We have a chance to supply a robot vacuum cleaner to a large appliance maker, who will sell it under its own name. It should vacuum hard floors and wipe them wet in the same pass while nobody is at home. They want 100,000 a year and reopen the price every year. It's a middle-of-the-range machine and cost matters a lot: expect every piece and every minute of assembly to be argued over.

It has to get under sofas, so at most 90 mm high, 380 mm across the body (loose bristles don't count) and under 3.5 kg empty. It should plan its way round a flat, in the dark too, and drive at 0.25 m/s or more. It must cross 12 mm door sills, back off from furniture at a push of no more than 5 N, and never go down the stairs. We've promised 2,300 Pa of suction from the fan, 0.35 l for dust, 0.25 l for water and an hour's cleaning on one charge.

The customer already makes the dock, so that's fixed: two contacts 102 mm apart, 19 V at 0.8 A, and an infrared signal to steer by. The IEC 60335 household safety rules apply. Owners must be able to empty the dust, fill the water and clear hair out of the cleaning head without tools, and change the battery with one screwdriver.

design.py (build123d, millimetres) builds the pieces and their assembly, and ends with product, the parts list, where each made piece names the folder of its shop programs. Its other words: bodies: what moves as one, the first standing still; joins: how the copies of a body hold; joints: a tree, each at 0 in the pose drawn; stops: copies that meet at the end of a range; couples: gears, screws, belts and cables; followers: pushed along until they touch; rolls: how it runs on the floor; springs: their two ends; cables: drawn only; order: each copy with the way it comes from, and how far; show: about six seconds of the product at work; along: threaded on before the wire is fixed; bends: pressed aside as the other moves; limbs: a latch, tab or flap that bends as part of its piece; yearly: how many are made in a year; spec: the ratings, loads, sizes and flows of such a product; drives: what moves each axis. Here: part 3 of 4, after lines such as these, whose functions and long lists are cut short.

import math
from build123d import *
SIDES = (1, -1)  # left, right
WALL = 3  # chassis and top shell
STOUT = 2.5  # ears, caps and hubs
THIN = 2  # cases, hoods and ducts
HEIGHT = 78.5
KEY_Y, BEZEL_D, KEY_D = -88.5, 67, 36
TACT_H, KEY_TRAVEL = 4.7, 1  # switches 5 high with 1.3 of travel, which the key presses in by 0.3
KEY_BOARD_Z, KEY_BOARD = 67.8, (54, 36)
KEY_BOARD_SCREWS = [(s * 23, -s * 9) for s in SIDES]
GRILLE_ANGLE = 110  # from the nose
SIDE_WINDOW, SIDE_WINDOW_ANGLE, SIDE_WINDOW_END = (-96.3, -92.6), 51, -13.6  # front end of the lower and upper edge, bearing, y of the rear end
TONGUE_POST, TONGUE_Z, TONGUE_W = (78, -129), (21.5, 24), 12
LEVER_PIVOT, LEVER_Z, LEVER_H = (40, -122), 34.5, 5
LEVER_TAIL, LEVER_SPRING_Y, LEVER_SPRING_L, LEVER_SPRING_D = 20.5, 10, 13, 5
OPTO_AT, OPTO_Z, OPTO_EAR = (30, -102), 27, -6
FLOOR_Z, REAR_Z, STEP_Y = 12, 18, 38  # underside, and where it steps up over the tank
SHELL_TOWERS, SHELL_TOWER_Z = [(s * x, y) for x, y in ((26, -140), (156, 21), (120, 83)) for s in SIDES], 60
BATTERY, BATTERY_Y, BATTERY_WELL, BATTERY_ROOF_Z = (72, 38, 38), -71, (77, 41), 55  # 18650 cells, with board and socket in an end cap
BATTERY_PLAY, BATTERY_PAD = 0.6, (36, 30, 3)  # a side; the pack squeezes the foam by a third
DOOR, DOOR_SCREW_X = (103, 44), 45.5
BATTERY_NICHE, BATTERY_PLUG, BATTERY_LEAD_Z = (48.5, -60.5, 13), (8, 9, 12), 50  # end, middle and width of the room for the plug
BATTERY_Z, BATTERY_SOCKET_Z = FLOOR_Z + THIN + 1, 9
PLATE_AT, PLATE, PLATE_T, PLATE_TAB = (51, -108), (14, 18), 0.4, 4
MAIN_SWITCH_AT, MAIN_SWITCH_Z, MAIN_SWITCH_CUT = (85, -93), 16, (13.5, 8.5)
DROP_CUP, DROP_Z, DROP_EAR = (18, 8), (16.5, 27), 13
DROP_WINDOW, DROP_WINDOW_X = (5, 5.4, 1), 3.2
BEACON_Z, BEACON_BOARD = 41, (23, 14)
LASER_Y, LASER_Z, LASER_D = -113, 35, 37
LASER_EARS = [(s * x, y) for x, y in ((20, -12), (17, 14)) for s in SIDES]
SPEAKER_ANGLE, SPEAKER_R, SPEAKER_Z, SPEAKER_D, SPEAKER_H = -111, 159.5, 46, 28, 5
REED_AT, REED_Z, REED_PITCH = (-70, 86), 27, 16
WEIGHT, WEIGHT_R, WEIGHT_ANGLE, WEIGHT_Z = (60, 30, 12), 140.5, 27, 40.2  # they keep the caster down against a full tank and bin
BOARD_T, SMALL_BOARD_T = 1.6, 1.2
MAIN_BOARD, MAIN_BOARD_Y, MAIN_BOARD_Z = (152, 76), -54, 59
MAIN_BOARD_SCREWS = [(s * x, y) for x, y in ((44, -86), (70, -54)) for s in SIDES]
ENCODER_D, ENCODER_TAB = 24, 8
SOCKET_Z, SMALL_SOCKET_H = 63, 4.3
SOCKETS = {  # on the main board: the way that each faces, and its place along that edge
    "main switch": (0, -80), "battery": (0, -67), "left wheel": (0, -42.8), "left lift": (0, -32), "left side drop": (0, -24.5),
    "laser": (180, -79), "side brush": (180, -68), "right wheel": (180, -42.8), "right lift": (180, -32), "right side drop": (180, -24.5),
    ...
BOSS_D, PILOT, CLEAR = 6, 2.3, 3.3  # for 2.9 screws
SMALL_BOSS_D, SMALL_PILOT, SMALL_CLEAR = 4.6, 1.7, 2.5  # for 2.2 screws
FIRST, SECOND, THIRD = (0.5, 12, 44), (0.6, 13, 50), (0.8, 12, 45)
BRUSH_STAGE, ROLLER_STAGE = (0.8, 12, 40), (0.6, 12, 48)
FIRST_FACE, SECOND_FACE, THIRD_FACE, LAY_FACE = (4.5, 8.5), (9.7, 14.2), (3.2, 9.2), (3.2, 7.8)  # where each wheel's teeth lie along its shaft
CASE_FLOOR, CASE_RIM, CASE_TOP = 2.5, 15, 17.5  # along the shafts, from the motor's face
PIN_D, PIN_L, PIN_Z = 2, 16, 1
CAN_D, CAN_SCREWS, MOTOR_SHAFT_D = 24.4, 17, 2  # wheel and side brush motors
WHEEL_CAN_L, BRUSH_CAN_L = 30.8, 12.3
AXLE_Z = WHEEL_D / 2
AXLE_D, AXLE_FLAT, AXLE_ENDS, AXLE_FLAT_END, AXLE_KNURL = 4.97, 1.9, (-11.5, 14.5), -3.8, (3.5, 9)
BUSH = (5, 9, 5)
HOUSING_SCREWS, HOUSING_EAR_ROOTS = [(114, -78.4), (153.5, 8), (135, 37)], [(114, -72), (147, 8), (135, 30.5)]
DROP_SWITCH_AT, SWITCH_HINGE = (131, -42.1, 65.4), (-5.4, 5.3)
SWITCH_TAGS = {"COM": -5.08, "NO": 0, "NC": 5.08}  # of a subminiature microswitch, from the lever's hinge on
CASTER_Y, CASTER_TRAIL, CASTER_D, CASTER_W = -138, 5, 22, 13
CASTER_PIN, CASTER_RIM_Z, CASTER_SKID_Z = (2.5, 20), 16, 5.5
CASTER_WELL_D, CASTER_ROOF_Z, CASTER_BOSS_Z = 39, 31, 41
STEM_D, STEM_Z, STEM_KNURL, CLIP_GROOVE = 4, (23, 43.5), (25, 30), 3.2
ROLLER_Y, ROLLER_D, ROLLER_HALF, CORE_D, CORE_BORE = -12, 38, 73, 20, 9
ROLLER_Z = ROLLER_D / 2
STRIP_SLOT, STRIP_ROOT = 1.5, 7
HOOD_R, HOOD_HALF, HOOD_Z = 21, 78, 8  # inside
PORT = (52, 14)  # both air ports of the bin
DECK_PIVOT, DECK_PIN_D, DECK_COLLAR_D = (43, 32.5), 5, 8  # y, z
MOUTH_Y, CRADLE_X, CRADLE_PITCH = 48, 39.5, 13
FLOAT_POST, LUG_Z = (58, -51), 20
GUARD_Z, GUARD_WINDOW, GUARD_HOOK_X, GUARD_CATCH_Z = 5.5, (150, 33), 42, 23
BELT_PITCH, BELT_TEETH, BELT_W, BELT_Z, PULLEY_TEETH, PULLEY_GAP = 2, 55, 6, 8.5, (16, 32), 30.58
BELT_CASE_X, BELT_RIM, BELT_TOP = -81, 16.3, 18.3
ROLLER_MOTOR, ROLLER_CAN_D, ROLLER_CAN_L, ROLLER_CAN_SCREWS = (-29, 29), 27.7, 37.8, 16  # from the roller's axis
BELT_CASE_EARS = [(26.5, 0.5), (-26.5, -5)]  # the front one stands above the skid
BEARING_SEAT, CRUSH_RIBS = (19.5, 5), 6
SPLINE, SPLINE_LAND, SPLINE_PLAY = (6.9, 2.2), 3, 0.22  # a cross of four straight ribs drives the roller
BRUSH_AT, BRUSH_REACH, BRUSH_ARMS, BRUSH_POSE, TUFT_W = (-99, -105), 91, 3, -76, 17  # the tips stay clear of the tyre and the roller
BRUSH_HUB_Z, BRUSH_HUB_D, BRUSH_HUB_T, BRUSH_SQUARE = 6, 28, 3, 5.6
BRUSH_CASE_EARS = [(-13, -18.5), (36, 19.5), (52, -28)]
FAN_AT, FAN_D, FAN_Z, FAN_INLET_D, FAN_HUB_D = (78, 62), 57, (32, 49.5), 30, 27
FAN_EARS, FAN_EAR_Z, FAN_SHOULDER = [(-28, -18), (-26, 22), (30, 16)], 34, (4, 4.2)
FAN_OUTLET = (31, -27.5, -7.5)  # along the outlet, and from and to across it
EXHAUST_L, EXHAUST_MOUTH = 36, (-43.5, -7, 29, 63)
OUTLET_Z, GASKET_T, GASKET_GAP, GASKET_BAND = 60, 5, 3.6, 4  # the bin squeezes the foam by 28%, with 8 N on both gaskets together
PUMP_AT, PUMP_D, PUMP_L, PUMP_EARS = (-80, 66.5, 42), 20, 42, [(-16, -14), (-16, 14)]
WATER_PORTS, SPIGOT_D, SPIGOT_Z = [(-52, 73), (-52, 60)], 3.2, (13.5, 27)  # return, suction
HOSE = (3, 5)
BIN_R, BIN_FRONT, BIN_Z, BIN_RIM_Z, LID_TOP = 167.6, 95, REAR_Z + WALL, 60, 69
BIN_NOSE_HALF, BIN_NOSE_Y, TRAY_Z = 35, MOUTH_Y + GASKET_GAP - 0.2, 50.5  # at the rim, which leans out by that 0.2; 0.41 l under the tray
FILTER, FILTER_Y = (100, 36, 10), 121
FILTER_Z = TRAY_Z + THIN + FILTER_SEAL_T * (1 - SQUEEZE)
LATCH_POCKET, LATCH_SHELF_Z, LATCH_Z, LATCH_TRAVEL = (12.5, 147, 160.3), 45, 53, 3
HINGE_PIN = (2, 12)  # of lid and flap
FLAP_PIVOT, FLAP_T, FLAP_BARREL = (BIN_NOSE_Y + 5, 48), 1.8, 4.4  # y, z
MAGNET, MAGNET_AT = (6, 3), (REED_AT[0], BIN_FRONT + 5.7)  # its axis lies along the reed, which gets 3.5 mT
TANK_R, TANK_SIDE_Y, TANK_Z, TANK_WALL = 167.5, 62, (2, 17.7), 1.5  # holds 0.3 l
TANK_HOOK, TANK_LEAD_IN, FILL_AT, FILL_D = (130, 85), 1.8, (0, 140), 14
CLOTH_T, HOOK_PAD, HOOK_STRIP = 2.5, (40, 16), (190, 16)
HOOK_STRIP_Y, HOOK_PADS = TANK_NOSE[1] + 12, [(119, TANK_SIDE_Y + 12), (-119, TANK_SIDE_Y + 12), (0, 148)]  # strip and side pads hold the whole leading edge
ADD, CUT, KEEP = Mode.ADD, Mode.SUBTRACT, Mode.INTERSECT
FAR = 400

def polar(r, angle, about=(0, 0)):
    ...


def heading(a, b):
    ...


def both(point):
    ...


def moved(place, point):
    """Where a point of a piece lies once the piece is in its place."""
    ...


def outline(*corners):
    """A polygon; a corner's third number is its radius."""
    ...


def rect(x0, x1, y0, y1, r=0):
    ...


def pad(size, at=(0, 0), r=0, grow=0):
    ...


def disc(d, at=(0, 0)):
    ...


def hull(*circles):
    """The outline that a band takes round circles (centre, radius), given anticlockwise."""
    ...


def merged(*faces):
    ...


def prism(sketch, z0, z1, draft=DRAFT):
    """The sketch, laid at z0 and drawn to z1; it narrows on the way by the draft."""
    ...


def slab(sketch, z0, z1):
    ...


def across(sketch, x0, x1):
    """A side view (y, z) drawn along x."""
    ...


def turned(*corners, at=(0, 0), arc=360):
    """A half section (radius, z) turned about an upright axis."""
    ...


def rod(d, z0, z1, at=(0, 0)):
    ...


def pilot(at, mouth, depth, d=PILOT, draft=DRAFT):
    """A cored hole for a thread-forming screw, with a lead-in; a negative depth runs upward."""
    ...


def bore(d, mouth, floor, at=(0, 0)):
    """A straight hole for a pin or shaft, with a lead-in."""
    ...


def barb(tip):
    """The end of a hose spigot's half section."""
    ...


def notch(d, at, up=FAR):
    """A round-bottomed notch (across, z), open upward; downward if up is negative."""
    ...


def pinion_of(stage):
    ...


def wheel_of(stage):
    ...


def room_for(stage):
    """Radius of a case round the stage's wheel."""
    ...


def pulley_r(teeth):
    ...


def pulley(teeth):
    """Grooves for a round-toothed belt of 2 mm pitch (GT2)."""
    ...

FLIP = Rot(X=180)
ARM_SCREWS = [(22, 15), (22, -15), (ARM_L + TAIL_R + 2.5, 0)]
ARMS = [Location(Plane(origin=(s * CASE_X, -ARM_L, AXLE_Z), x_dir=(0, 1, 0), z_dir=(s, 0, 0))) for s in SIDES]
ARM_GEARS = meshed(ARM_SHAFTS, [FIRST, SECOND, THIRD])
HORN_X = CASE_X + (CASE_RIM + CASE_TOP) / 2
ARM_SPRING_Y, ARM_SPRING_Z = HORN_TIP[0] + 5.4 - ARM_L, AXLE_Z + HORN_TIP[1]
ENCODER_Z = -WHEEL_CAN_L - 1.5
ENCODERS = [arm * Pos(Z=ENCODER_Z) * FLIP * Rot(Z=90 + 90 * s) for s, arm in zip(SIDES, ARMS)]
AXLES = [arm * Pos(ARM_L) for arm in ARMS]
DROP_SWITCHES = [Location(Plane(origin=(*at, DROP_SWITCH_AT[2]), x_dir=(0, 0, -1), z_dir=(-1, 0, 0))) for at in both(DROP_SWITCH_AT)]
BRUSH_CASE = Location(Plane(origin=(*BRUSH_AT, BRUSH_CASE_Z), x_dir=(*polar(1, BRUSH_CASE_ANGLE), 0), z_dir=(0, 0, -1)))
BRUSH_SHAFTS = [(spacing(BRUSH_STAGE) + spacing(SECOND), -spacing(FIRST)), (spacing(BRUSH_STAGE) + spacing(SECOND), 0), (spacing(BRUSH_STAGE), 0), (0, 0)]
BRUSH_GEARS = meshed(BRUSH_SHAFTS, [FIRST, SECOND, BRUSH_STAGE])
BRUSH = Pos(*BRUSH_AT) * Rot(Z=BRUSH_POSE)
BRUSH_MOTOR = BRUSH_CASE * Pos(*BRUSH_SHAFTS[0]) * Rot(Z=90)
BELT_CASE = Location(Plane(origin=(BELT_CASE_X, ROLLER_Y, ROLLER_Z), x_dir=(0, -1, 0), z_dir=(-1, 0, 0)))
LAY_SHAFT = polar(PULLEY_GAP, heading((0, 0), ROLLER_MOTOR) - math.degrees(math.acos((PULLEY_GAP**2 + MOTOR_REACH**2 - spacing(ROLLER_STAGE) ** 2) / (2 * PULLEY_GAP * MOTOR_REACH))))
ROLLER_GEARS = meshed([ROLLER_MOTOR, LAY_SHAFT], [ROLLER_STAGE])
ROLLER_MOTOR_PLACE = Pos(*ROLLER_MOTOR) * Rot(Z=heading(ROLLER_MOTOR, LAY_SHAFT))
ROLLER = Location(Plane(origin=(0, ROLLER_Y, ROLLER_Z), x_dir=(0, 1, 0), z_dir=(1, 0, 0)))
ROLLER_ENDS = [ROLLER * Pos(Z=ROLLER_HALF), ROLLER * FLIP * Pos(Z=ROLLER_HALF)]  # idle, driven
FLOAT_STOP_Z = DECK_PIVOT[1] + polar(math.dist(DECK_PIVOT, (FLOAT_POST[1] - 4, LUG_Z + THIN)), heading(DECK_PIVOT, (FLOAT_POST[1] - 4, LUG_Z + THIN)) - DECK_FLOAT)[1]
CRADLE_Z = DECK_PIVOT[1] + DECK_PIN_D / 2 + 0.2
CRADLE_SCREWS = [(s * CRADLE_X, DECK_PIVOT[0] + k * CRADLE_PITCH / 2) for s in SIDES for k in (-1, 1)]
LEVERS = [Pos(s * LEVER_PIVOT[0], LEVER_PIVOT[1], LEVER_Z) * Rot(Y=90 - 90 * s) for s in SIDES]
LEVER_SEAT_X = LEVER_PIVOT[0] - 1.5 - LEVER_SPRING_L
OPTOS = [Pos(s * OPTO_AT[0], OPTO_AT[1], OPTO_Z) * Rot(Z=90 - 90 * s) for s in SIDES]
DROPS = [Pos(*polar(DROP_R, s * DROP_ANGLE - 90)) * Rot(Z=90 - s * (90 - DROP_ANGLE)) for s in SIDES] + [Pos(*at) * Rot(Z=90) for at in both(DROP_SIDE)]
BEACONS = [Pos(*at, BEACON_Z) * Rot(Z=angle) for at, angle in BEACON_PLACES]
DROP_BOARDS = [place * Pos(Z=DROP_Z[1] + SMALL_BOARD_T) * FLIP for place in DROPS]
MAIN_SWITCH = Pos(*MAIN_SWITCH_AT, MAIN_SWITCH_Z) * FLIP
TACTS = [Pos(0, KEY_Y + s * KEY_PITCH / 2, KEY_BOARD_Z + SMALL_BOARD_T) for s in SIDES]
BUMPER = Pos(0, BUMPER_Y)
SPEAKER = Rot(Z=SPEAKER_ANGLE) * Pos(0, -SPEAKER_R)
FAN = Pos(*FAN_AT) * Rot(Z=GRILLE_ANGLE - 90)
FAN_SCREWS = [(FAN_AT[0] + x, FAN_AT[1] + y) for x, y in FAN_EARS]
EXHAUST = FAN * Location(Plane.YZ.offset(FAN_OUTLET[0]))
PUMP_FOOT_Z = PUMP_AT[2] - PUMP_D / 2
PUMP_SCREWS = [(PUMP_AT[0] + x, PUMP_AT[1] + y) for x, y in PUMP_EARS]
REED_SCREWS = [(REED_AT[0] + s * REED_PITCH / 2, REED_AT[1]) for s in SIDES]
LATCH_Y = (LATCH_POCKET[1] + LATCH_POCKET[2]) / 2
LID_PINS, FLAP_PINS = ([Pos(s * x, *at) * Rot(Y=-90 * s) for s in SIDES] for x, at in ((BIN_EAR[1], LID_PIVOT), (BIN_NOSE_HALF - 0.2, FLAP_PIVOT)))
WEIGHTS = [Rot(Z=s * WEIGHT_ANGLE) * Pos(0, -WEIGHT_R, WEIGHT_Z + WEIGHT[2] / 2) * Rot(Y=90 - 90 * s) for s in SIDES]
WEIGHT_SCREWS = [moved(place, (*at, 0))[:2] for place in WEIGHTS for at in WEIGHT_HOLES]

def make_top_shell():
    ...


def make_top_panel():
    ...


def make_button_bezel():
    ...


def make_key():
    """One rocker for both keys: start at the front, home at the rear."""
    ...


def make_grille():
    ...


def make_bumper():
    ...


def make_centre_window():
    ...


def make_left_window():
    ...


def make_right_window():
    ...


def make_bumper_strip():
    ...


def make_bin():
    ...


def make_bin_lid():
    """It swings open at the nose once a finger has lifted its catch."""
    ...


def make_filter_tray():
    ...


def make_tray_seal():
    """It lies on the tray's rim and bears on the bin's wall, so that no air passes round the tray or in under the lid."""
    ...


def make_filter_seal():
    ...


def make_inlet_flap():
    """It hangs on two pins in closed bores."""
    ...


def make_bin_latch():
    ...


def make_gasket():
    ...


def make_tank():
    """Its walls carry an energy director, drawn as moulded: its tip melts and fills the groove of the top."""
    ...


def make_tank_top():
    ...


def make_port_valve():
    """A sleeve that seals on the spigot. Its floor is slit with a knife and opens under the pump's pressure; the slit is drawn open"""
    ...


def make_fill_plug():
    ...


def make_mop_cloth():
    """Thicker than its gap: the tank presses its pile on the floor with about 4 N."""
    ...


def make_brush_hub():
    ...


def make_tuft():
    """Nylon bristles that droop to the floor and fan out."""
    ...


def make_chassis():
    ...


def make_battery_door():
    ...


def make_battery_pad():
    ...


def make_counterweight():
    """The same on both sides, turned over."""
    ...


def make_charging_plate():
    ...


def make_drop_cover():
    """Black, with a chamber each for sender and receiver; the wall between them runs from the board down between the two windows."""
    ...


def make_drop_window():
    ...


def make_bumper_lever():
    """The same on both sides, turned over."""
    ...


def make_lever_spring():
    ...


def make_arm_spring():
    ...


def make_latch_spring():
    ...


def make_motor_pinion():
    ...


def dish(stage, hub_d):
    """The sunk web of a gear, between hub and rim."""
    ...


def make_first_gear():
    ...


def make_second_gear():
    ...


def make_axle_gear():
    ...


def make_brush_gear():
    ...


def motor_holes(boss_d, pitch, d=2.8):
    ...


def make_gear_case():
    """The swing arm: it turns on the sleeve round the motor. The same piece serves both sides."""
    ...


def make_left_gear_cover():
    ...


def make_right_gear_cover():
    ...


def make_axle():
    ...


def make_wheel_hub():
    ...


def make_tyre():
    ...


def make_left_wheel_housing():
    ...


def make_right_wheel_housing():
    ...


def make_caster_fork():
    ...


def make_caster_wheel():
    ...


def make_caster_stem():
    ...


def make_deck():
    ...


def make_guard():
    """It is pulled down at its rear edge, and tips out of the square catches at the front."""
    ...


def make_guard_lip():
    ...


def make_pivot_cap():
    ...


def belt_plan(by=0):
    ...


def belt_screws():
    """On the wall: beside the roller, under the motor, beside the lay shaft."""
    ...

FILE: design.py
def make_belt_case():
    with BuildPart() as case:
        add([prism(belt_plan(), 0, BELT_RIM, 0.7), *[prism(disc(SMALL_BOSS_D + 0.6, at), 0, BELT_RIM, 0.7) for at in belt_screws()]])
        add(prism(belt_plan(THIN - 0.15), BELT_RIM, CASE_FLOOR, 0.7), mode=CUT)
        add([prism(hull(((0, 0), 7), (at, 3.6)), 0, CASE_FLOOR) for at in BELT_CASE_EARS])
        add([prism(disc(21.8), 0, -3.5), rod(6, -2, 0, LAY_SHAFT) - rod(ROLLER_CAN_D + 0.6, -3, 0, ROLLER_MOTOR)])
        add([prism(disc(BEARING_SEAT[0]), CASE_FLOOR - BEARING_SEAT[1], CASE_FLOOR, -1), rod(16.5, -4, 0), rod(PIN_D - 0.03, PIN_Z, CASE_FLOOR, LAY_SHAFT)], mode=CUT)
        ribs = [disc(1.2, polar(BEARING_SEAT[0] / 2 + 0.33, 360 * k / CRUSH_RIBS)) for k in range(CRUSH_RIBS)]
        add([prism(rib, CASE_FLOOR - BEARING_SEAT[1], CASE_FLOOR - 1) for rib in ribs])  # they centre the bearing while its adhesive sets
        add([ROLLER_MOTOR_PLACE * hole for hole in motor_holes(10, ROLLER_CAN_SCREWS)] + [rod(CLEAR, 0, CASE_FLOOR, at) for at in BELT_CASE_EARS], mode=CUT)
        add([pilot(at, BELT_RIM, 12, SMALL_PILOT) for at in belt_screws()], mode=CUT)
    return case.part


def make_belt_cover():
    with BuildPart() as cover:
        with BuildSketch(Plane.XY.offset(BELT_RIM)):
            add([belt_plan(), *[disc(SMALL_BOSS_D + 1.4, at) for at in belt_screws()]])
            add([disc(4.2), *[disc(SMALL_CLEAR, at) for at in belt_screws()]], mode=CUT)
        extrude(amount=BELT_TOP - BELT_RIM)
        add(rod(5, BELT_RIM - 1.3, BELT_RIM, LAY_SHAFT))
        run = lambda t: hull(((0, 0), pulley_r(PULLEY_TEETH[1]) + t), (LAY_SHAFT, pulley_r(PULLEY_TEETH[0]) + t))
        add(slab(run(0.9) - run(-0.6), BELT_RIM - 1.1, BELT_RIM))  # keeps the belt on its pulleys
        add(bore(PIN_D + 0.04, BELT_RIM - 1.3, PIN_Z + PIN_L + 0.2, LAY_SHAFT), mode=CUT)
    return cover.part


def make_roller_pinion():
    with BuildPart() as pinion:
        add(slab(pinion_of(ROLLER_STAGE), 2.8, 8))
        add(bore(2.22, 2.8, 8), mode=CUT)  # pressed on the shaft's knurl
    return pinion.part


def make_lay_gear():
    low, high = LAY_FACE
    with BuildPart() as cluster:
        add([slab(wheel_of(ROLLER_STAGE), low, high), slab(pulley(PULLEY_TEETH[0]), high, BELT_Z + BELT_W + 0.3), rod(5.5, CASE_FLOOR + 0.2, low)])
        add([prism(dish(ROLLER_STAGE, 5.5), low, high - THIN, 2), bore(PIN_D + 0.1, CASE_FLOOR + 0.2, BELT_RIM)], mode=CUT)
    return cluster.part


def spline(grow=0):
    across_ribs, rib = SPLINE
    return merged(pad((across_ribs, rib), grow=grow), pad((rib, across_ribs), grow=grow))


def make_roller_pulley():
    """Its flange lies on the inner side, so that the belt slides on and off."""
    flange, end = BELT_Z - 1.5, BELT_Z + BELT_W + 0.3
    with BuildPart() as wheel:
        add([slab(pulley(PULLEY_TEETH[1]), BELT_Z - 0.3, end), rod(2 * pulley_r(PULLEY_TEETH[1]) + 2, flange, BELT_Z - 0.3)])
        add([prism(disc(12.6), flange, CASE_FLOOR), rod(10.03, -4, CASE_FLOOR), rod(4, end, BELT_TOP)])
        add([prism(disc(14.6) - disc(4), end, BELT_Z + 1, 1), prism(spline(SPLINE_PLAY), -4, flange - 0.5)], mode=CUT)  # the socket drives the roller
    return wheel.part


def make_roller_core():
    with BuildPart() as core:
        with BuildSketch():
            RectangleRounded(CORE_D, CORE_D, CORE_D / 2 - 1.2)
            Rectangle(CORE_BORE, CORE_BORE, mode=CUT)
            with PolarLocations(STRIP_ROOT + CORE_D / 2, 4):
                Rectangle(CORE_D, STRIP_SLOT + 0.1, mode=CUT)
        extrude(amount=ROLLER_HALF, both=True)
    return core.part


def roller_plug(tip, floor):
    with BuildPart() as plug:
        add([rod(CORE_D + 4, 0, 1.5), slab(pad((CORE_BORE - 0.1,) * 2, r=0.8), -3, 0), prism(pad((CORE_BORE - 0.1,) * 2, r=0.8), -3, -10)])
        add(tip)
        add(prism(disc(6), -10, floor, 1), mode=CUT)
    return plug.part


def make_drive_plug():
    land = 4 + SPLINE_LAND
    with BuildPart() as plug:
        add(roller_plug([rod(7, 1.5, 3.5), slab(spline(), 3.5, land), prism(spline(), land, land + 3, 10)], -0.5))  # its tip tapers, so that the roller tilts out
    return plug.part


def make_idle_plug():
    with BuildPart() as plug:
        add(roller_plug([rod(7, 1.5, 2.8), rod(4.3, 2.8, 3.2)], -2.5))
        add(rod(2.95, -5, 4), mode=CUT)
    return plug.part


def make_idle_cap():
    start = ROLLER_HALF + 3.2
    with BuildPart() as cap:
        add([slab(notch(20, (0, 0), HOOD_Z - ROLLER_Z), start - 0.2, HOOD_HALF - 0.1), prism(disc(11), HOOD_HALF - 0.1, start + 6.5)])
        add([bore(6.96, start - 0.2, start + 3), rod(5.4, start, start + 4.8)], mode=CUT)
    return cap.part


def make_felt_washer():
    with BuildPart() as washer:
        with BuildSketch():
            Circle(CORE_D / 2)
            Circle(3.5, mode=CUT)
        extrude(amount=1.5)
    return washer.part


def make_roller_blade():
    """Hair slides along the slanted gaps towards the ends."""
    high = ROLLER_D / 2 - 0.3
    with BuildPart() as blade:
        with BuildSketch():
            add(rect(-ROLLER_HALF + 0.2, ROLLER_HALF - 0.2, STRIP_ROOT, high))
            add([outline((x - 1.5, high - 4), (x + 1.5, high - 4), (x + 1.5 + x / 12, high + 1), (x - 1.5 + x / 12, high + 1)) for x in (-52, -26, 0, 26, 52)], mode=CUT)
        extrude(amount=STRIP_SLOT)
    return blade.part


# ---------------------------------------------------------------- side brush drive
def brush_plan(by=0):
    motor, first, second, output = BRUSH_SHAFTS
    return hull((output, room_for(BRUSH_STAGE) + THIN - by), (motor, 14.2 - by), (first, 14.2 - by), (second, room_for(SECOND) + THIN + 0.3 - by))


def brush_flange():
    near = [min(BRUSH_SHAFTS, key=lambda c: math.dist(c, at)) for at in BRUSH_CASE_EARS]
    return merged(brush_plan(), *[hull((a, 6), (at, 3.2)) for a, at in zip(near, BRUSH_CASE_EARS)])


def make_brush_case():
    with BuildPart() as case:
        add([prism(brush_plan(), CASE_RIM - THIN, 0, 0.7), slab(brush_flange(), CASE_RIM - THIN, CASE_RIM)])
        add(prism(brush_plan(THIN - 0.1), CASE_RIM, CASE_FLOOR, 0.7), mode=CUT)
        add([Pos(*BRUSH_SHAFTS[0]) * Rot(Z=90) * hole for hole in motor_holes(6.4, CAN_SCREWS)] + [rod(8, 0, CASE_FLOOR)], mode=CUT)
        add([bore(PIN_D + 0.04, CASE_FLOOR, PIN_Z, at) for at in BRUSH_SHAFTS[1:3]] + [rod(SMALL_CLEAR, 0, CASE_RIM, at) for at in BRUSH_CASE_EARS], mode=CUT)
    return case.part


def make_brush_plate():
    with BuildPart() as plate:
        add([slab(brush_flange(), CASE_RIM, CASE_TOP), prism(disc(12.4), CASE_TOP, CASE_TOP + 7), *[rod(5, CASE_TOP, CASE_TOP + 0.8, at) for at in BRUSH_SHAFTS[1:3]]])
        add([prism(disc(8.35), CASE_RIM, CASE_TOP + 7), *[rod(SMALL_CLEAR, CASE_RIM, CASE_TOP, at) for at in BRUSH_CASE_EARS]], mode=CUT)
        add([bore(PIN_D - 0.04, CASE_RIM, PIN_Z + PIN_L, at) for at in BRUSH_SHAFTS[1:3]], mode=CUT)
    return plate.part


# ---------------------------------------------------------------- air ducts
def intake_room():
    mouth = BIN_FRONT - GASKET_GAP
    return Pos(FAN_AT[0], 0, OUTLET_Z) * (Plane.XZ * prism(pad(PORT, r=1), -mouth, -FAN_AT[1] + FAN_INLET_D / 2 + 1))


def make_intake_hood():
    low, high, mouth = OUTLET_Z - PORT[1] / 2 - THIN, OUTLET_Z + PORT[1] / 2 + THIN, BIN_FRONT - GASKET_GAP
    with BuildPart() as hood:
        add(prism(rect(FAN_AT[0] - PORT[0] / 2 - THIN, FAN_AT[0] + PORT[0] / 2 + THIN, FAN_AT[1] - FAN_INLET_D / 2 - 3, mouth + 2, 1.5), low, high))
        add(slab(rect(0, FAR, mouth, FAR), 0, HEIGHT), mode=CUT)
        add(prism(disc(FAN_INLET_D - 0.2, FAN_AT), low, FAN_Z[1] - 1.5))  # spigot in the fan's inlet
        add([intake_room(), prism(disc(FAN_INLET_D - 3, FAN_AT), FAN_Z[1] - 1.5, OUTLET_Z)], mode=CUT)
    return hood.part


def make_fan_seal():
    with BuildPart() as seal:
        with BuildSketch():
            Circle(FAN_INLET_D / 2 + 3)
            Circle(FAN_INLET_D / 2, mode=CUT)
        extrude(amount=2)
    return seal.part


def exhaust_body(t):
    """The duct's room grown by t: a socket on the fan's outlet, then a flare to the grille."""
    (_, a, b), (c, d, low, high) = FAN_OUTLET, EXHAUST_MOUTH
    socket = rect(a - 0.1 - t, b + 0.1 + t, FAN_Z[0] - 0.1 - t, FAN_Z[1] + 0.1 + t, 0.6 + t)
    flare = Solid.make_loft([socket.outer_wire(), (Pos(Z=EXHAUST_L) * rect(c - t, d + t, low - t, high + t, 0.6 + t)).outer_wire()], ruled=True)
    return flare.fuse(slab(socket, -3, 0))


def make_exhaust_duct():
    with BuildPart() as duct:
        add(exhaust_body(1.6))
        add(exhaust_body(0), mode=CUT)
    return duct.part


# ---------------------------------------------------------------- boards, bare
def board(shape, holes, thick=SMALL_BOARD_T):
    with BuildPart() as pcb:
        with BuildSketch():
            add(shape)
            add([disc(d, at) for at, d in holes], mode=CUT)
        extrude(amount=thick)
    return pcb.part


MAIN_BOARD_HOLES = [((x, y - MAIN_BOARD_Y), 3.2) for x, y in MAIN_BOARD_SCREWS]
KEY_BOARD_HOLES = [(at, 2.4) for at in KEY_BOARD_SCREWS]
DROP_BOARD, DROP_BOARD_HOLES = (-DROP_CUP[0] / 2, DROP_EAR + 3.5, -DROP_CUP[1] / 2, DROP_CUP[1] / 2), [((DROP_EAR, 0), 2.4)]
BEACON_OUTLINE, BEACON_HOLES = (-BEACON_BOARD[0] / 2, BEACON_BOARD[0] / 2, -3.5, BEACON_BOARD[1] - 3.5), [((0, 0), 2.4)]
ENCODER_HOLES = [((0, 0), 5)] + [((s * ENCODER_TAB, 0), 1.6) for s in SIDES]


def make_main_board():
    return board(pad(MAIN_BOARD, r=4), MAIN_BOARD_HOLES, BOARD_T)


def make_key_board():
    return board(pad(KEY_BOARD, r=2), KEY_BOARD_HOLES)

def make_drop_board():
    return board(rect(*DROP_BOARD, 1.5), DROP_BOARD_HOLES)


def make_beacon_board():
    return board(rect(*BEACON_OUTLINE, 1.5), BEACON_HOLES)


def make_encoder_board():
    return board(disc(ENCODER_D), ENCODER_HOLES)


# ---------------------------------------------------------------- bought parts
def screw(d, length, head_d, head_h, point=True, flange=0):
    """A pan head screw with a cross recess, its shank towards -z."""
    tip = [(d * 0.1, -length), (d / 2, d * 0.8 - length)] if point else [(d / 2 - 0.3, -length), (d / 2, 0.3 - length)]
    rim = [(flange / 2, 0), (flange / 2, 0.7), (head_d / 2, 0.7)] if flange else [(head_d / 2, 0)]
    with BuildPart() as body:
        add(turned((0, -length), *tip, (d / 2, 0), *rim, (head_d / 2, head_h * 0.55), (head_d * 0.33, head_h), (0, head_h)))
        add(slab(merged(pad((d, d / 5)), pad((d / 5, d))), head_h * 0.45, head_h), mode=CUT)
    return body.part


def make_shoulder_screw():
    """Its shoulder seats on the boss, and sets the squeeze of the grommet."""
    d, length = FAN_SHOULDER
    with BuildPart() as body:
        add([screw(2.9, length + 6.5, 5.5, 2.41, flange=9), rod(d, -length, 0)])
    return body.part


def ring(inner, outer, high, edge=0):
    with BuildPart() as body:
        with BuildSketch():
            Circle(outer / 2)
            if inner:
                Circle(inner / 2, mode=CUT)
        extrude(amount=high)
        if edge:
            chamfer(body.edges().filter_by(GeomType.CIRCLE).group_by(SortBy.RADIUS)[-1], edge)
    return body.part


def make_circlip():
    with BuildPart() as clip:
        with BuildSketch():
            Circle(3.5)
            Circle(CLIP_GROOVE / 2, mode=CUT)
            add(outline((0, -1.35), (1.5, -1.35), (4, -2), (4, 2), (1.5, 1.35), (0, 1.35)), mode=CUT)
        extrude(amount=0.6)
    return clip.part


def motor_can(d, length, boss_d, boss_h, shaft_d, pitch, tag_x, tag_l):
    """The front face lies on z = 0, the screws along y, the tags along x."""
    with BuildPart() as can:
        add([turned((0, 0), (d / 2, 0, 0.8), (d / 2, -length, 0.5), (0, -length)), rod(boss_d, 0, boss_h)])
        add([slab(pad((0.4, 1.4), (s * tag_x, 0)), -length - tag_l, -length) for s in SIDES])
        add([rod(shaft_d + 0.1, -length, boss_h), *[rod(2.5, -3, 0, (0, s * pitch / 2)) for s in SIDES]], mode=CUT)
    return can.part


def motor_shaft(d, back, front):
    with BuildPart() as shaft:
        add(rod(d, back, front))
        chamfer(shaft.edges().filter_by(GeomType.CIRCLE), 0.2)
    return shaft.part


def make_encoder_magnet():
    with BuildPart() as magnet:
        add(slab(disc(12) - disc(MOTOR_SHAFT_D + 0.04), ENCODER_Z - 5.5, ENCODER_Z - 3))
    return magnet.part


def make_belt():
    small, large = (pulley_r(n) for n in PULLEY_TEETH)
    loop = lambda t: hull(((0, 0), large + t), (LAY_SHAFT, small + t))
    lean = math.degrees(math.acos((large - small) / PULLEY_GAP))
    with BuildPart() as belt:
        with BuildSketch(Plane.XY.offset(BELT_Z)):
            add(loop(0.63) - loop(0))
            for s in SIDES:
                way = heading((0, 0), LAY_SHAFT) + s * lean
                add([disc(1.1, polar(5 + BELT_PITCH * k, way - s * 90, polar(large - 0.05, way))) for k in range(11)])
        extrude(amount=BELT_W)
    return belt.part


def make_bristle_strip():
    """Nylon tufts on a spine; they lean into a V."""
    with BuildPart() as strip:
        add(slab(rect(-ROLLER_HALF + 0.2, ROLLER_HALF - 0.2, STRIP_ROOT, CORE_D / 2 + 1), -STRIP_SLOT / 2, STRIP_SLOT / 2))
        for x in range(-69, 70, 6):
            lean = Pos(x, CORE_D / 2 + 0.4) * Rot(X=(abs(x) - 36) * 0.7)
            add(lean * slab(outline((-1.2, 0), (1.2, 0), (2.3, ROLLER_D / 2 - CORE_D / 2 - 0.5), (-2.3, ROLLER_D / 2 - CORE_D / 2 - 0.5)), -0.6, 0.6))
    return strip.part


def make_fan_case():
    """In its own frame the outlet points to +x."""
    (end, a, b), (low, high) = FAN_OUTLET, FAN_Z
    ears = [moved(FAN.inverse(), (*at, 0))[:2] for at in FAN_SCREWS]
    with BuildPart() as case:
        add([slab(merged(disc(FAN_D), rect(0, end, a, b)), low, high), rod(FAN_HUB_D, low - 9, low)])
        add([slab(hull(((0, 0), 7), (at, 5.2)) - disc(6, at), FAN_EAR_Z, FAN_EAR_Z + 1.5) for at in ears])
        add([slab(merged(disc(FAN_D - 3), rect(0, end, a + 1.5, b - 1.5)), low + 1.5, high - 1.5), rod(FAN_INLET_D, low + 2, high), rod(3.1, low - 8, low + 2)], mode=CUT)
    return case.part


def make_fan_impeller():
    low, high = FAN_Z[0] + 2.5, FAN_Z[1] - 4
    with BuildPart() as impeller:
        add([rod(46, low, low + 1.5), rod(3, FAN_Z[0] - 8, low), turned((0, low), (7, low), (2.5, low + 8), (0, low + 8))])
        add([slab(Rot(Z=40 * k) * outline((11, 2), (19.5, -3), (20.5, -9.5), (21.3, -8), (20.4, -2.4), (11.5, 2.8)), low + 1, high) for k in range(9)])
    return impeller.part


def make_grommet():
    with BuildPart() as grommet:
        add(turned((2, -1.5), (4.5, -1.5), (4.5, 0), (3, 0), (3, 1.5), (4.5, 1.5), (4.5, 3), (2, 3)))
    return grommet.part


def make_laser_base():
    with BuildPart() as base:
        add([rod(LASER_D, 0, 12), slab(rect(-LASER_D / 2 - 0.5, -10, -5, 5), 6, 11)])
        add([slab(hull(((0, 0), 8), (at, 2.6)) - disc(SMALL_CLEAR, at), 0, 2) for at in LASER_EARS])
        add(rod(10.2, 4, 12), mode=CUT)
    return base.part


def make_laser_head():
    with BuildPart() as head:
        add([turned((0, 12.5), (17, 12.5), (17, 30.5, 2), (0, 30.5)), rod(10, 4, 12.5)])
        add([Plane.XZ * rod(d, 13, 18, (x, 22)) for x, d in ((-5, 6), (4.5, 9))], mode=CUT)  # sender and receiver
    return head.part


def make_battery():
    length, wide, high = BATTERY
    with BuildPart() as pack:
        add(across(pad((wide, high), (0, high / 2), 9), -length / 2, length / 2))
        fillet(pack.faces().filter_by(Axis.X).edges(), 1.5)
        add(Pos(length / 2, BATTERY_NICHE[1] - BATTERY_Y, BATTERY_SOCKET_Z) * plug_nose(0), mode=CUT)
    return pack.part


def plug_nose(grow):
    return across(outline((-3 - grow, -2.5 - grow), (3 + grow, -2.5 - grow), (3 + grow, 1.5), (2, 2.5 + grow), (-3 - grow, 2.5 + grow)), -4, 0)


def make_battery_plug():
    length, *section = BATTERY_PLUG
    with BuildPart() as plug:
        add([across(pad(section, r=1), 0, length), plug_nose(0.01)])
    return plug.part


def make_pump():
    """The head lies at x = 0 with its two nozzles towards +x, the motor behind it."""
    r = PUMP_D / 2
    with BuildPart() as pump:
        add([across(pad((PUMP_D, PUMP_D), r=5), -20, 0), across(disc(PUMP_D) & pad((PUMP_D, 15)), -PUMP_L, -20)])
        add([Plane.YZ * turned((0, 0), (SPIGOT_D / 2 + 0.05, 0), *barb(7), at=(y - PUMP_AT[1], 0)) for _, y in WATER_PORTS])
        add(slab(hull((PUMP_EARS[0], 3.6), (PUMP_EARS[1], 3.6)) - disc(CLEAR, PUMP_EARS[0]) - disc(CLEAR, PUMP_EARS[1]), -r, THIN - r))
    return pump.part


def make_hose():
    """From a nozzle of the pump down to its spigot."""
    start, x, z = PUMP_AT[0] + 1, WATER_PORTS[0][0], PUMP_AT[2]
    with BuildPart() as hose:
        with BuildLine(Plane.XZ):
            FilletPolyline((start, z), (x, z), (x, REAR_Z + WALL + 0.5), radius=14)
        with BuildSketch(Plane(origin=(start, 0, z), z_dir=(1, 0, 0))):
            Circle(HOSE[1] / 2)
            Circle(HOSE[0] / 2, mode=CUT)
        sweep()
    return hose.part


def hook_tape(size):
    with BuildPart() as tape:
        with BuildSketch():
            RectangleRounded(*size, 3)
        extrude(amount=-0.6)
    return tape.part


def make_speaker():
    r = SPEAKER_D / 2
    with BuildPart() as speaker:
        add(turned((0, -1), (r - 2, -0.2), (r - 2, 0), (r, 0), (r, -2.6), (11, -3.2), (6.75, -3.2), (6.75, -SPEAKER_H), (0, -SPEAKER_H)))
    return speaker.part


def make_opto():
    with BuildPart() as fork:
        add([slab(pad((6, 11)), 0, 10), slab(rect(OPTO_EAR - 2.6, 0, -2.6, 2.6, 1.5) - disc(SMALL_CLEAR, (OPTO_EAR, 0)), 0, 2)])
        add(slab(pad((8, 3.4)), 3.5, 10), mode=CUT)
    return fork.part


def make_reed():
    with BuildPart() as reed:
        add([slab(rect(-11, 11, 2.6, 6), 0, 6), slab(rect(-11, 11, -3, 2.6, 1), 0, 2)])
        add([rod(SMALL_CLEAR, 0, 2, (s * REED_PITCH / 2, 0)) for s in SIDES], mode=CUT)
    return reed.part


def make_filter():
    length, wide, high = FILTER
    with BuildPart() as cartridge:
        with BuildSketch():
            Rectangle(length, wide)
            with GridLocations(3, 1, 32, 1):
                Rectangle(2, wide - 4, mode=CUT)  # between the pleats
        extrude(amount=high)
    return cartridge.part


def make_switch_case():
    """The lever lies at +y and is hinged at -x; the tags point to -y."""
    with BuildPart() as case:
        add([slab(rect(-6.4, 6.4, -1.5, 5, 0.4), -2.9, 2.9), *[slab(pad((0.5, 3.5), (x, -3.25)), -0.6, 0.6) for x in SWITCH_TAGS.values()]])
        add([*[rod(2, -3, 3, (x, 0)) for x in (-3.25, 3.25)], rod(1.3, -1.7, 1.7, SWITCH_HINGE), slab(pad((2.5, 3), (-1.5, 3.6)), -0.85, 0.85)], mode=CUT)
    return case.part


def make_switch_lever():
    with BuildPart() as lever:
        add([rod(1.2, -1.6, 1.6, SWITCH_HINGE), Pos(*SWITCH_HINGE) * Rot(Z=12.5) * slab(rect(0, 10.8, -0.15, 0.15), -1.6, 1.6), slab(rect(-2.3, -0.7, 4, 6.1), -0.7, 0.7)])
    return lever.part


def make_main_switch():
    length, wide = MAIN_SWITCH_CUT
    with BuildPart() as housing:
        add([slab(pad((15, 10.5), r=1), 0, 1.5), slab(pad(MAIN_SWITCH_CUT, grow=-0.15), -10.5, 0), *[slab(pad((0.8, 2.8), (x, 0)), -16.5, -10.5) for x in (0, 5)]])
        add([Plane.XZ * slab(outline((s * (length / 2 - 0.2), -1.7), (s * (length / 2 + 0.55), -2.4), (s * (length / 2 - 0.2), -6.8)), -1.9, 1.9) for s in SIDES])  # snap wedges
        add([slab(pad((length - 2.3, wide - 1.7)), -4, 2), Plane.XZ * rod(1.3, 0.4 - wide / 2, wide / 2 - 0.4, (0, 0.75))], mode=CUT)
    return housing.part


def make_main_rocker():
    r, wide = MAIN_SWITCH_CUT[0] / 2 - 1.3, MAIN_SWITCH_CUT[1] / 2
    with BuildPart() as rocker:
        side = disc(2 * r) & outline((0, 1.05), (r, 2.1), (r, -2), (-r, -2), (-r, 2.1))
        add([Plane.XZ * slab(Pos(0, 0.75) * Rot(Z=11) * side, 1 - wide, wide - 1), Plane.XZ * rod(1.2, 0.45 - wide, wide - 0.45, (0, 0.75))])
    return rocker.part


def make_tact_body():
    with BuildPart() as body:
        add([slab(pad((6, 6), r=0.3), 0, 3.5), *[slab(pad((9, 0.7), (0, s * 2.25)), 0, 0.3) for s in SIDES]])
        add(rod(3.6, 2.5 - KEY_TRAVEL, 3.5), mode=CUT)
    return body.part


def make_tact_button():
    with BuildPart() as button:
        add(rod(3.5, 2.5, TACT_H))
    return button.part


# ---------------------------------------------------------------- assembly
if __name__ == "__main__":
    large_screw, short_screw, long_screw = screw(2.9, 9.5, 5.5, 2.41), screw(2.2, 6.5, 4.2, 1.83), screw(2.2, 9.5, 4.2, 1.83)
    weight_screw, hinge_pin, drop_window = screw(2.9, 19, 5.5, 2.41), ring(0, *HINGE_PIN, 0.2), make_drop_window()
    collar_screw, fan_screw = screw(2.9, 6.5, 5.5, 2.41, flange=9), make_shoulder_screw()
    motor_screw, wheel_screw = screw(2.5, 5, 5, 2.1, False), screw(2.5, 8, 5, 2.1, False)
    gear_pin, bush = ring(0, PIN_D, PIN_L, 0.2), ring(*BUSH)
    wheel_motor, wheel_shaft = motor_can(CAN_D, WHEEL_CAN_L, 6.4, 1.7, MOTOR_SHAFT_D, CAN_SCREWS, ENCODER_TAB, 3.5), motor_shaft(MOTOR_SHAFT_D, ENCODER_Z - 5.8, 9.5)
    brush_motor, brush_shaft = motor_can(CAN_D, BRUSH_CAN_L, 6.4, 1.7, MOTOR_SHAFT_D, CAN_SCREWS, ENCODER_TAB, 3), motor_shaft(MOTOR_SHAFT_D, -BRUSH_CAN_L, 9.5)
    roller_motor, roller_shaft = motor_can(ROLLER_CAN_D, ROLLER_CAN_L, 10, 2.4, 2.3, ROLLER_CAN_SCREWS, 11, 3.7), motor_shaft(2.3, -ROLLER_CAN_L, 12.5)
    pinion, first_gear, second_gear, axle_gear = make_motor_pinion(), make_first_gear(), make_second_gear(), make_axle_gear()
    gear_case, axle, wheel_hub, tyre = make_gear_case(), make_axle(), make_wheel_hub(), make_tyre()
    grille, gasket, tuft, lever, blade, bristles = make_grille(), make_gasket(), make_tuft(), make_bumper_lever(), make_roller_blade(), make_bristle_strip()
    gear_trains = [(arm, ARM_GEARS) for arm in ARMS] + [(BRUSH_CASE, BRUSH_GEARS)]
    motor_seats = [(arm, CAN_SCREWS) for arm in ARMS] + [(BRUSH_MOTOR, CAN_SCREWS), (BELT_CASE * ROLLER_MOTOR_PLACE, ROLLER_CAN_SCREWS)]

    assembly = Compound(children=[
        Pos() * make_chassis(),  # Chassis-1
        Pos() * make_top_shell(),  # Top shell-1
        *[Pos(*at, SHELL_TOWER_Z - WALL) * FLIP * large_screw for at in SHELL_TOWERS],  # Shell screw
        Pos() * make_top_panel(),  # Top panel-1
        *[Rot(Z=s * GRILLE_ANGLE) * grille for s in SIDES],  # Grille
        Pos(0, KEY_Y) * make_button_bezel(),  # Button bezel-1
        Pos(0, KEY_Y) * make_key(),  # Key-1
        Pos(0, KEY_Y, KEY_BOARD_Z) * make_key_board(),  # Key board-1
        *[Pos(x, KEY_Y + y, KEY_BOARD_Z) * FLIP * short_screw for x, y in KEY_BOARD_SCREWS],  # Key board screw
        *[place * make_tact_body() for place in TACTS],  # Key switch
        *[place * make_tact_button() for place in TACTS],  # Key switch button

        BUMPER * make_bumper(),  # Bumper-1
        BUMPER * make_centre_window(),  # Centre window-1
        BUMPER * Rot(Z=SIDE_WINDOW_ANGLE) * make_left_window(),  # Left window-1
        BUMPER * Rot(Z=-SIDE_WINDOW_ANGLE) * make_right_window(),  # Right window-1
        BUMPER * make_bumper_strip(),  # Bumper strip-1
        *[Pos(*at, TONGUE_Z[1] + 0.3) * collar_screw for at in both(TONGUE_POST)],  # Tongue screw
        *[place * lever for place in LEVERS],  # Bumper lever
        *[Pos(*at, LEVER_Z + LEVER_H / 2 + 0.3) * collar_screw for at in both(LEVER_PIVOT)],  # Lever screw
        *[Pos(s * LEVER_SEAT_X, LEVER_PIVOT[1] + LEVER_SPRING_Y, LEVER_Z) * Rot(Y=90 * s) * make_lever_spring() for s in SIDES],  # Lever spring
        *[place * make_opto() for place in OPTOS],  # Bump switch
        *[place * Pos(OPTO_EAR, 0, 2) * short_screw for place in OPTOS],  # Bump switch screw
        *[place * make_counterweight() for place in WEIGHTS],  # Counterweight
        *[Pos(*at, WEIGHT_Z + WEIGHT[2]) * weight_screw for at in WEIGHT_SCREWS],  # Counterweight screw

        *[arm * gear_case for arm in ARMS],  # Gear case
        ARMS[0] * make_left_gear_cover(),  # Left gear cover-1
        ARMS[1] * make_right_gear_cover(),  # Right gear cover-1
        *[arm * Pos(*at, CASE_TOP) * long_screw for arm in ARMS for at in ARM_SCREWS],  # Gear cover screw
        *[arm * wheel_motor for arm in ARMS],  # Wheel motor
        *[arm * wheel_shaft for arm in ARMS],  # Wheel motor shaft
        *[place * Pos(0, s * pitch / 2, CASE_FLOOR) * motor_screw for place, pitch in motor_seats for s in SIDES],  # Motor screw
        *[place * make_encoder_board() for place in ENCODERS],  # Encoder board
        *[arm * make_encoder_magnet() for arm in ARMS],  # Encoder magnet
        *[place * gears[0] * pinion for place, gears in gear_trains],  # Motor pinion
        *[place * gears[1] * first_gear for place, gears in gear_trains],  # First gear
        *[place * gears[2] * second_gear for place, gears in gear_trains],  # Second gear
        *[place * gears[k] * Pos(Z=PIN_Z) * gear_pin for place, gears in gear_trains for k in (1, 2)],  # Gear pin
        *[arm * ARM_GEARS[3] * axle_gear for arm in ARMS],  # Axle gear
        *[place * axle for place in AXLES],  # Axle
        *[place * Pos(Z=z - BUSH[2]) * bush for place in AXLES for z in (CASE_FLOOR, CASE_RIM)],  # Axle bush
        *[place * wheel_hub for place in AXLES],  # Wheel hub
        *[place * tyre for place in AXLES],  # Tyre
        *[place * Pos(Z=AXLE_ENDS[0] - THIN) * FLIP * wheel_screw for place in AXLES],  # Wheel screw
        Pos() * make_left_wheel_housing(),  # Left wheel housing-1
        Pos() * make_right_wheel_housing(),  # Right wheel housing-1
        *[Pos(s * x, y, AXLE_Z + STOUT) * large_screw for s in SIDES for x, y in HOUSING_SCREWS],  # Housing screw
        *[Pos(s * HORN_X, ARM_SPRING_Y, ARM_SPRING_Z) * Rot(X=-90) * make_arm_spring() for s in SIDES],  # Arm spring
        *[place * make_switch_case() for place in DROP_SWITCHES],  # Lift switch
        *[place * make_switch_lever() for place in DROP_SWITCHES],  # Lift switch lever

        Pos(0, CASTER_Y) * make_caster_fork(),  # Caster fork-1
        Pos(0, CASTER_Y) * make_caster_stem(),  # Caster stem-1
        Pos(0, CASTER_Y, CASTER_BOSS_Z + 0.22) * make_circlip(),  # Caster clip-1
        Pos(0, CASTER_Y + CASTER_TRAIL, CASTER_D / 2) * Rot(Y=90) * make_caster_wheel(),  # Caster wheel-1
        Pos(-CASTER_PIN[1] / 2, CASTER_Y + CASTER_TRAIL, CASTER_D / 2) * Rot(Y=90) * ring(0, *CASTER_PIN, 0.25),  # Caster pin-1

        Pos() * make_deck(),  # Deck-1
        Pos() * make_guard(),  # Guard-1
        Pos(0, ROLLER_Y + GUARD_WINDOW[1] / 2, HOOD_Z / 2 + 0.25) * Rot(X=90) * make_guard_lip(),  # Guard lip-1
        *[Pos(s * CRADLE_X, DECK_PIVOT[0], CRADLE_Z) * make_pivot_cap() for s in SIDES],  # Pivot cap
        *[Pos(*at, CRADLE_Z + STOUT) * large_screw for at in CRADLE_SCREWS],  # Pivot cap screw
        *[Pos(*at, FLOAT_STOP_Z) * collar_screw for at in both(FLOAT_POST)],  # Deck stop screw
        BELT_CASE * make_belt_case(),  # Belt case-1
        *[BELT_CASE * Pos(*at, CASE_FLOOR) * large_screw for at in BELT_CASE_EARS],  # Belt case screw
        BELT_CASE * make_belt_cover(),  # Belt cover-1
        *[BELT_CASE * Pos(*at, BELT_TOP) * long_screw for at in belt_screws()],  # Belt cover screw
        BELT_CASE * ROLLER_MOTOR_PLACE * roller_motor,  # Roller motor-1
        BELT_CASE * ROLLER_MOTOR_PLACE * roller_shaft,  # Roller motor shaft-1
        BELT_CASE * ROLLER_GEARS[0] * make_roller_pinion(),  # Roller pinion-1
        BELT_CASE * ROLLER_GEARS[1] * make_lay_gear(),  # Lay gear-1
        BELT_CASE * Pos(*LAY_SHAFT, PIN_Z) * gear_pin,  # Lay pin-1
        BELT_CASE * make_belt(),  # Belt-1
        BELT_CASE * make_roller_pulley(),  # Roller pulley-1
        BELT_CASE * Pos(Z=CASE_FLOOR - 5) * ring(10, 12.9, 5),  # Pulley bearing inner ring-1
        BELT_CASE * Pos(Z=CASE_FLOOR - 5) * ring(13.3, 19, 5, 0.3),  # Pulley bearing outer ring-1
        ROLLER * make_roller_core(),  # Roller core-1
        *[ROLLER * Rot(Z=a) * Rot(Y=90) * Pos(Z=-STRIP_SLOT / 2) * blade for a in (90, 270)],  # Roller blade
        *[ROLLER * Rot(Z=a) * Rot(Y=90) * bristles for a in (0, 180)],  # Bristle strip
        ROLLER_ENDS[0] * make_idle_plug(),  # Idle plug-1
        ROLLER_ENDS[1] * make_drive_plug(),  # Drive plug-1
        *[end * Pos(Z=1.5) * make_felt_washer() for end in ROLLER_ENDS],  # Felt washer
        ROLLER_ENDS[0] * Pos(Z=-5) * ring(0, 3, 12, 0.3),  # Idle pin-1
        ROLLER_ENDS[0] * Pos(Z=3.2) * ring(3, 4.3, 3),  # Idle bearing inner ring-1
        ROLLER_ENDS[0] * Pos(Z=3.2) * ring(4.7, 7, 3, 0.3),  # Idle bearing outer ring-1
        ROLLER * make_idle_cap(),  # Idle cap-1

        BRUSH_CASE * make_brush_case(),  # Brush case-1
        BRUSH_CASE * make_brush_plate(),  # Brush plate-1
        *[BRUSH_CASE * Pos(*at, CASE_RIM - THIN) * FLIP * long_screw for at in BRUSH_CASE_EARS],  # Brush case screw
        BRUSH_MOTOR * brush_motor,  # Brush motor-1
        BRUSH_MOTOR * brush_shaft,  # Brush motor shaft-1
        BRUSH_CASE * BRUSH_GEARS[3] * make_brush_gear(),  # Brush gear-1
        BRUSH * make_brush_hub(),  # Brush hub-1
        *[BRUSH * Rot(Z=360 / BRUSH_ARMS * k) * tuft for k in range(BRUSH_ARMS)],  # Tuft
        BRUSH * Pos(Z=BRUSH_HUB_Z) * FLIP * short_screw,  # Brush screw-1

        FAN * make_fan_case(),  # Fan-1
        FAN * make_fan_impeller(),  # Fan impeller-1
        *[Pos(*at, FAN_EAR_Z) * make_grommet() for at in FAN_SCREWS],  # Fan grommet
        *[Pos(*at, FAN_EAR_Z - 1.5 + FAN_SHOULDER[1]) * fan_screw for at in FAN_SCREWS],  # Fan screw
        Pos(*FAN_AT, FAN_Z[1]) * make_fan_seal(),  # Fan seal-1
        Pos() * make_intake_hood(),  # Intake hood-1
        EXHAUST * make_exhaust_duct(),  # Exhaust duct-1
        Pos(0, MOUTH_Y, DECK_PIVOT[1]) * Rot(X=-90) * gasket,  # Gasket-1
        Pos(FAN_AT[0], BIN_FRONT - GASKET_GAP, OUTLET_Z) * Rot(X=-90) * gasket,  # Gasket-2
        Pos(*PUMP_AT) * make_pump(),  # Pump-1
        *[Pos(*at, PUMP_FOOT_Z + THIN) * large_screw for at in PUMP_SCREWS],  # Pump screw
        *[Pos(0, y) * make_hose() for _, y in WATER_PORTS],  # Hose

        Pos(0, MAIN_BOARD_Y, MAIN_BOARD_Z) * make_main_board(),  # Main board-1
        *[Pos(*at, MAIN_BOARD_Z + BOARD_T) * large_screw for at in MAIN_BOARD_SCREWS],  # Main board screw
        Pos(0, LASER_Y, LASER_Z) * make_laser_base(),  # Laser scanner-1
        Pos(0, LASER_Y, LASER_Z) * make_laser_head(),  # Laser scanner head-1
        *[Pos(x, LASER_Y + y, LASER_Z + 2) * short_screw for x, y in LASER_EARS],  # Laser screw
        *[place * make_drop_cover() for place in DROPS],  # Drop sensor cover
        *[place * Pos(s * DROP_WINDOW_X, 0, DROP_Z[0]) * drop_window for place in DROPS for s in SIDES],  # Drop sensor window
        *[place * make_drop_board() for place in DROP_BOARDS],  # Drop sensor board
        *[place * Pos(DROP_EAR, 0, DROP_Z[1] + SMALL_BOARD_T) * long_screw for place in DROPS],  # Drop sensor screw
        *[place * make_beacon_board() for place in BEACONS],  # Infrared board
        *[place * Pos(Z=SMALL_BOARD_T) * short_screw for place in BEACONS],  # Infrared board screw
        Pos(*REED_AT, REED_Z) * make_reed(),  # Bin sensor-1
        *[Pos(*at, REED_Z + 2) * short_screw for at in REED_SCREWS],  # Bin sensor screw
        SPEAKER * Pos(Z=SPEAKER_Z) * Rot(X=90) * make_speaker(),  # Speaker-1
        MAIN_SWITCH * make_main_switch(),  # Main switch-1
        MAIN_SWITCH * make_main_rocker(),  # Main switch rocker-1
        *[Pos(*at, FLOOR_Z) * make_charging_plate() for at in both(PLATE_AT)],  # Charging plate
        Pos(0, BATTERY_Y, BATTERY_Z) * make_battery(),  # Battery-1
        Pos(BATTERY[0] / 2, BATTERY_NICHE[1], BATTERY_Z + BATTERY_SOCKET_Z) * make_battery_plug(),  # Battery plug-1
        Pos(0, BATTERY_Y, BATTERY_ROOF_Z - BATTERY_PAD[2]) * make_battery_pad(),  # Battery pad-1
        Pos(0, BATTERY_Y) * make_battery_door(),  # Battery door-1
        *[Pos(s * DOOR_SCREW_X, BATTERY_Y, FLOOR_Z) * FLIP * large_screw for s in SIDES],  # Battery door screw

        Pos() * make_bin(),  # Bin-1
        Pos() * make_bin_lid(),  # Bin lid-1
        Pos() * make_filter_tray(),  # Filter tray-1
        Pos(Z=TRAY_Z + THIN) * make_tray_seal(),  # Tray seal-1
        Pos(0, FILTER_Y, TRAY_Z + THIN) * make_filter_seal(),  # Filter seal-1
        Pos(0, FILTER_Y, FILTER_Z) * make_filter(),  # Filter-1
        Pos(0, *FLAP_PIVOT) * Rot(X=90) * make_inlet_flap(),  # Inlet flap-1
        *[place * hinge_pin for place in LID_PINS + FLAP_PINS],  # Hinge pin
        Pos(0, LATCH_Y) * make_bin_latch(),  # Bin latch-1
        Pos(0, LATCH_Y, LATCH_SHELF_Z + THIN) * make_latch_spring(),  # Latch spring-1
        Pos(0, LATCH_Y, LATCH_SHELF_Z) * FLIP * collar_screw,  # Latch screw-1
        Pos(MAGNET_AT[0] - MAGNET[1] / 2, MAGNET_AT[1], BIN_Z + THIN + MAGNET[0] / 2) * Rot(Y=90) * ring(0, *MAGNET),  # Bin magnet-1

        Pos() * make_tank(),  # Tank-1
        Pos() * make_tank_top(),  # Tank top-1
        *[Pos(*at, TANK_Z[1] - 0.5) * make_port_valve() for at in WATER_PORTS],  # Port valve
        Pos(*FILL_AT, TANK_Z[1]) * make_fill_plug(),  # Fill plug-1
        Pos(0, HOOK_STRIP_Y, TANK_Z[0]) * hook_tape(HOOK_STRIP),  # Hook and loop strip-1
        *[Pos(*at, TANK_Z[0]) * hook_tape(HOOK_PAD) for at in HOOK_PADS],  # Hook and loop pad

        Pos() * make_mop_cloth(),  # Mop cloth-1
    ])


# ---------------------------------------------------------------- product
UP, DOWN, LEFT, RIGHT, AHEAD, BACK = (0, 0, 1), (0, 0, -1), (1, 0, 0), (-1, 0, 0), (0, -1, 0), (0, 1, 0)
HANDS = [("left", 1, 1), ("right", 2, -1)]  # name, number of its copies, side
WHITE, GREY, BLACK, NATURAL = "#f4f4f4 plastic", "#55585c plastic", "black plastic", "#ece8dc plastic"
ACETAL = "acetal (POM)"
TWO, FOUR, SIX = ["red", "black"], ["red", "yellow", "black", "blue"], ["red", "orange", "yellow", "green", "blue", "black"]  # wires of a lead
PLUG_IN = {"battery": 10, "main switch": 10, "fan": 6, "roller": 6}  # a wire's contact lies that far inside the large sockets


def made(folder, material, finish, **more):
    return {"folder": folder, "material": material, "finish": finish, **more}


def bought(name, material, finish, grams, **more):
    return {"bought": name, "material": material, "finish": finish, "grams": grams, **more}


def thread(d, pitch, start, end, male=False):
    return {"male": male, "d": d, "pitch": pitch, "from": start, "to": end}


def motor(piece, name, grams, shaft_grams, screws):
    holes = [thread(2.5, 0.45, (0, s * screws / 2, 0), (0, s * screws / 2, -3)) for s in SIDES]
    return {piece: bought(name, "steel DC01", "zinc steel", grams, threads=holes), piece + " shaft": bought(name, "steel C45", "steel", shaft_grams)}


def unit(name, *parts):
    return {piece: bought(name, material, finish, grams) for piece, material, finish, grams in parts}


def copies(name, first, last=None):
    return [f"{name}-{k}" for k in (range(first, last + 1) if last else range(1, first + 1))]


def put(what, way=UP, travel=70, **more):
    return {"put": [what] if isinstance(what, str) else what, "from": way, "travel": travel, **more}


def hinge(name, on, moves, at, axis, **more):
    return {"name": name, "type": "hinge", "on": on, "moves": moves, "at": at, "axis": axis, **more}


def slide(name, on, moves, at, axis, travel, **more):
    return {"name": name, "type": "slide", "on": on, "moves": moves, "at": at, "axis": axis, "range": [0, travel], **more}


def mesh(follows, drive, stage, between):
    return {"follows": follows, "drive": drive, "ratio": -stage[2] / stage[1], "between": between}


def gear_train(name, k, rotor, output, last_stage, last_gear):
    """Three spur stages, from the output back to the motor."""
    return [mesh(f"{name} second gear", output, last_stage, [f"Second gear-{k}", last_gear]),
            mesh(f"{name} first gear", f"{name} second gear", SECOND, [f"First gear-{k}", f"Second gear-{k}"]),
            mesh(rotor, f"{name} first gear", FIRST, [f"Motor pinion-{k}", f"First gear-{k}"])]


def wheel_arm_steps(hand, k, s):
    out, inward = (s, 0, 0), (-s, 0, 0)
    return [
        {"group": f"{hand} gear cover", "steps": [put(f"{hand.title()} gear cover-1"), put(f"Axle bush-{2 * k}", inward, 15)]},
        {"group": f"{hand} axle", "steps": [put(f"Axle gear-{k}"), put(f"Axle-{k}", inward, 30)]},
        {"group": f"{hand} wheel", "steps": [put(f"Wheel hub-{k}"), put(f"Tyre-{k}", out, 30)]},
        {"group": f"{hand} arm", "steps": [
            put(f"Gear case-{k}"), put([f"Axle bush-{2 * k - 1}", *copies("Gear pin", 2 * k - 1, 2 * k)], out, 25),
            put([f"Wheel motor-{k}", f"Wheel motor shaft-{k}"], inward, 45), put(copies("Motor screw", 2 * k - 1, 2 * k), out, 25),
            put(f"Motor pinion-{k}", out, 20), put(f"Encoder board-{k}", inward, 15), put(f"Encoder magnet-{k}", inward, 15),
            put(f"First gear-{k}", out, 25), put(f"@{hand} axle", out, 35), put(f"Second gear-{k}", out, 25),
            put(f"@{hand} gear cover", out, 25), put(copies("Gear cover screw", 3 * k - 2, 3 * k), out, 20),
            put(f"@{hand} wheel", inward, 25), put(f"Wheel screw-{k}", inward, 20)]},
        put(f"@{hand} arm"), put(f"{hand.title()} wheel housing-1"), put(copies("Housing screw", 3 * k - 2, 3 * k)),
        put([f"Lift switch-{k}", f"Lift switch lever-{k}"], UP, 25), put(f"Arm spring-{k}", UP, 25)]


def socket(name, out=0, aside=0):
    """A point before a socket of the main board."""
    way, along = SOCKETS[name]
    x, y = polar(1, way)
    if way % 180 == 0:
        return x * (MAIN_BOARD[0] / 2 + out), along + aside, SOCKET_Z
    return along + aside, MAIN_BOARD_Y + y * (MAIN_BOARD[1] / 2 + out), SOCKET_Z
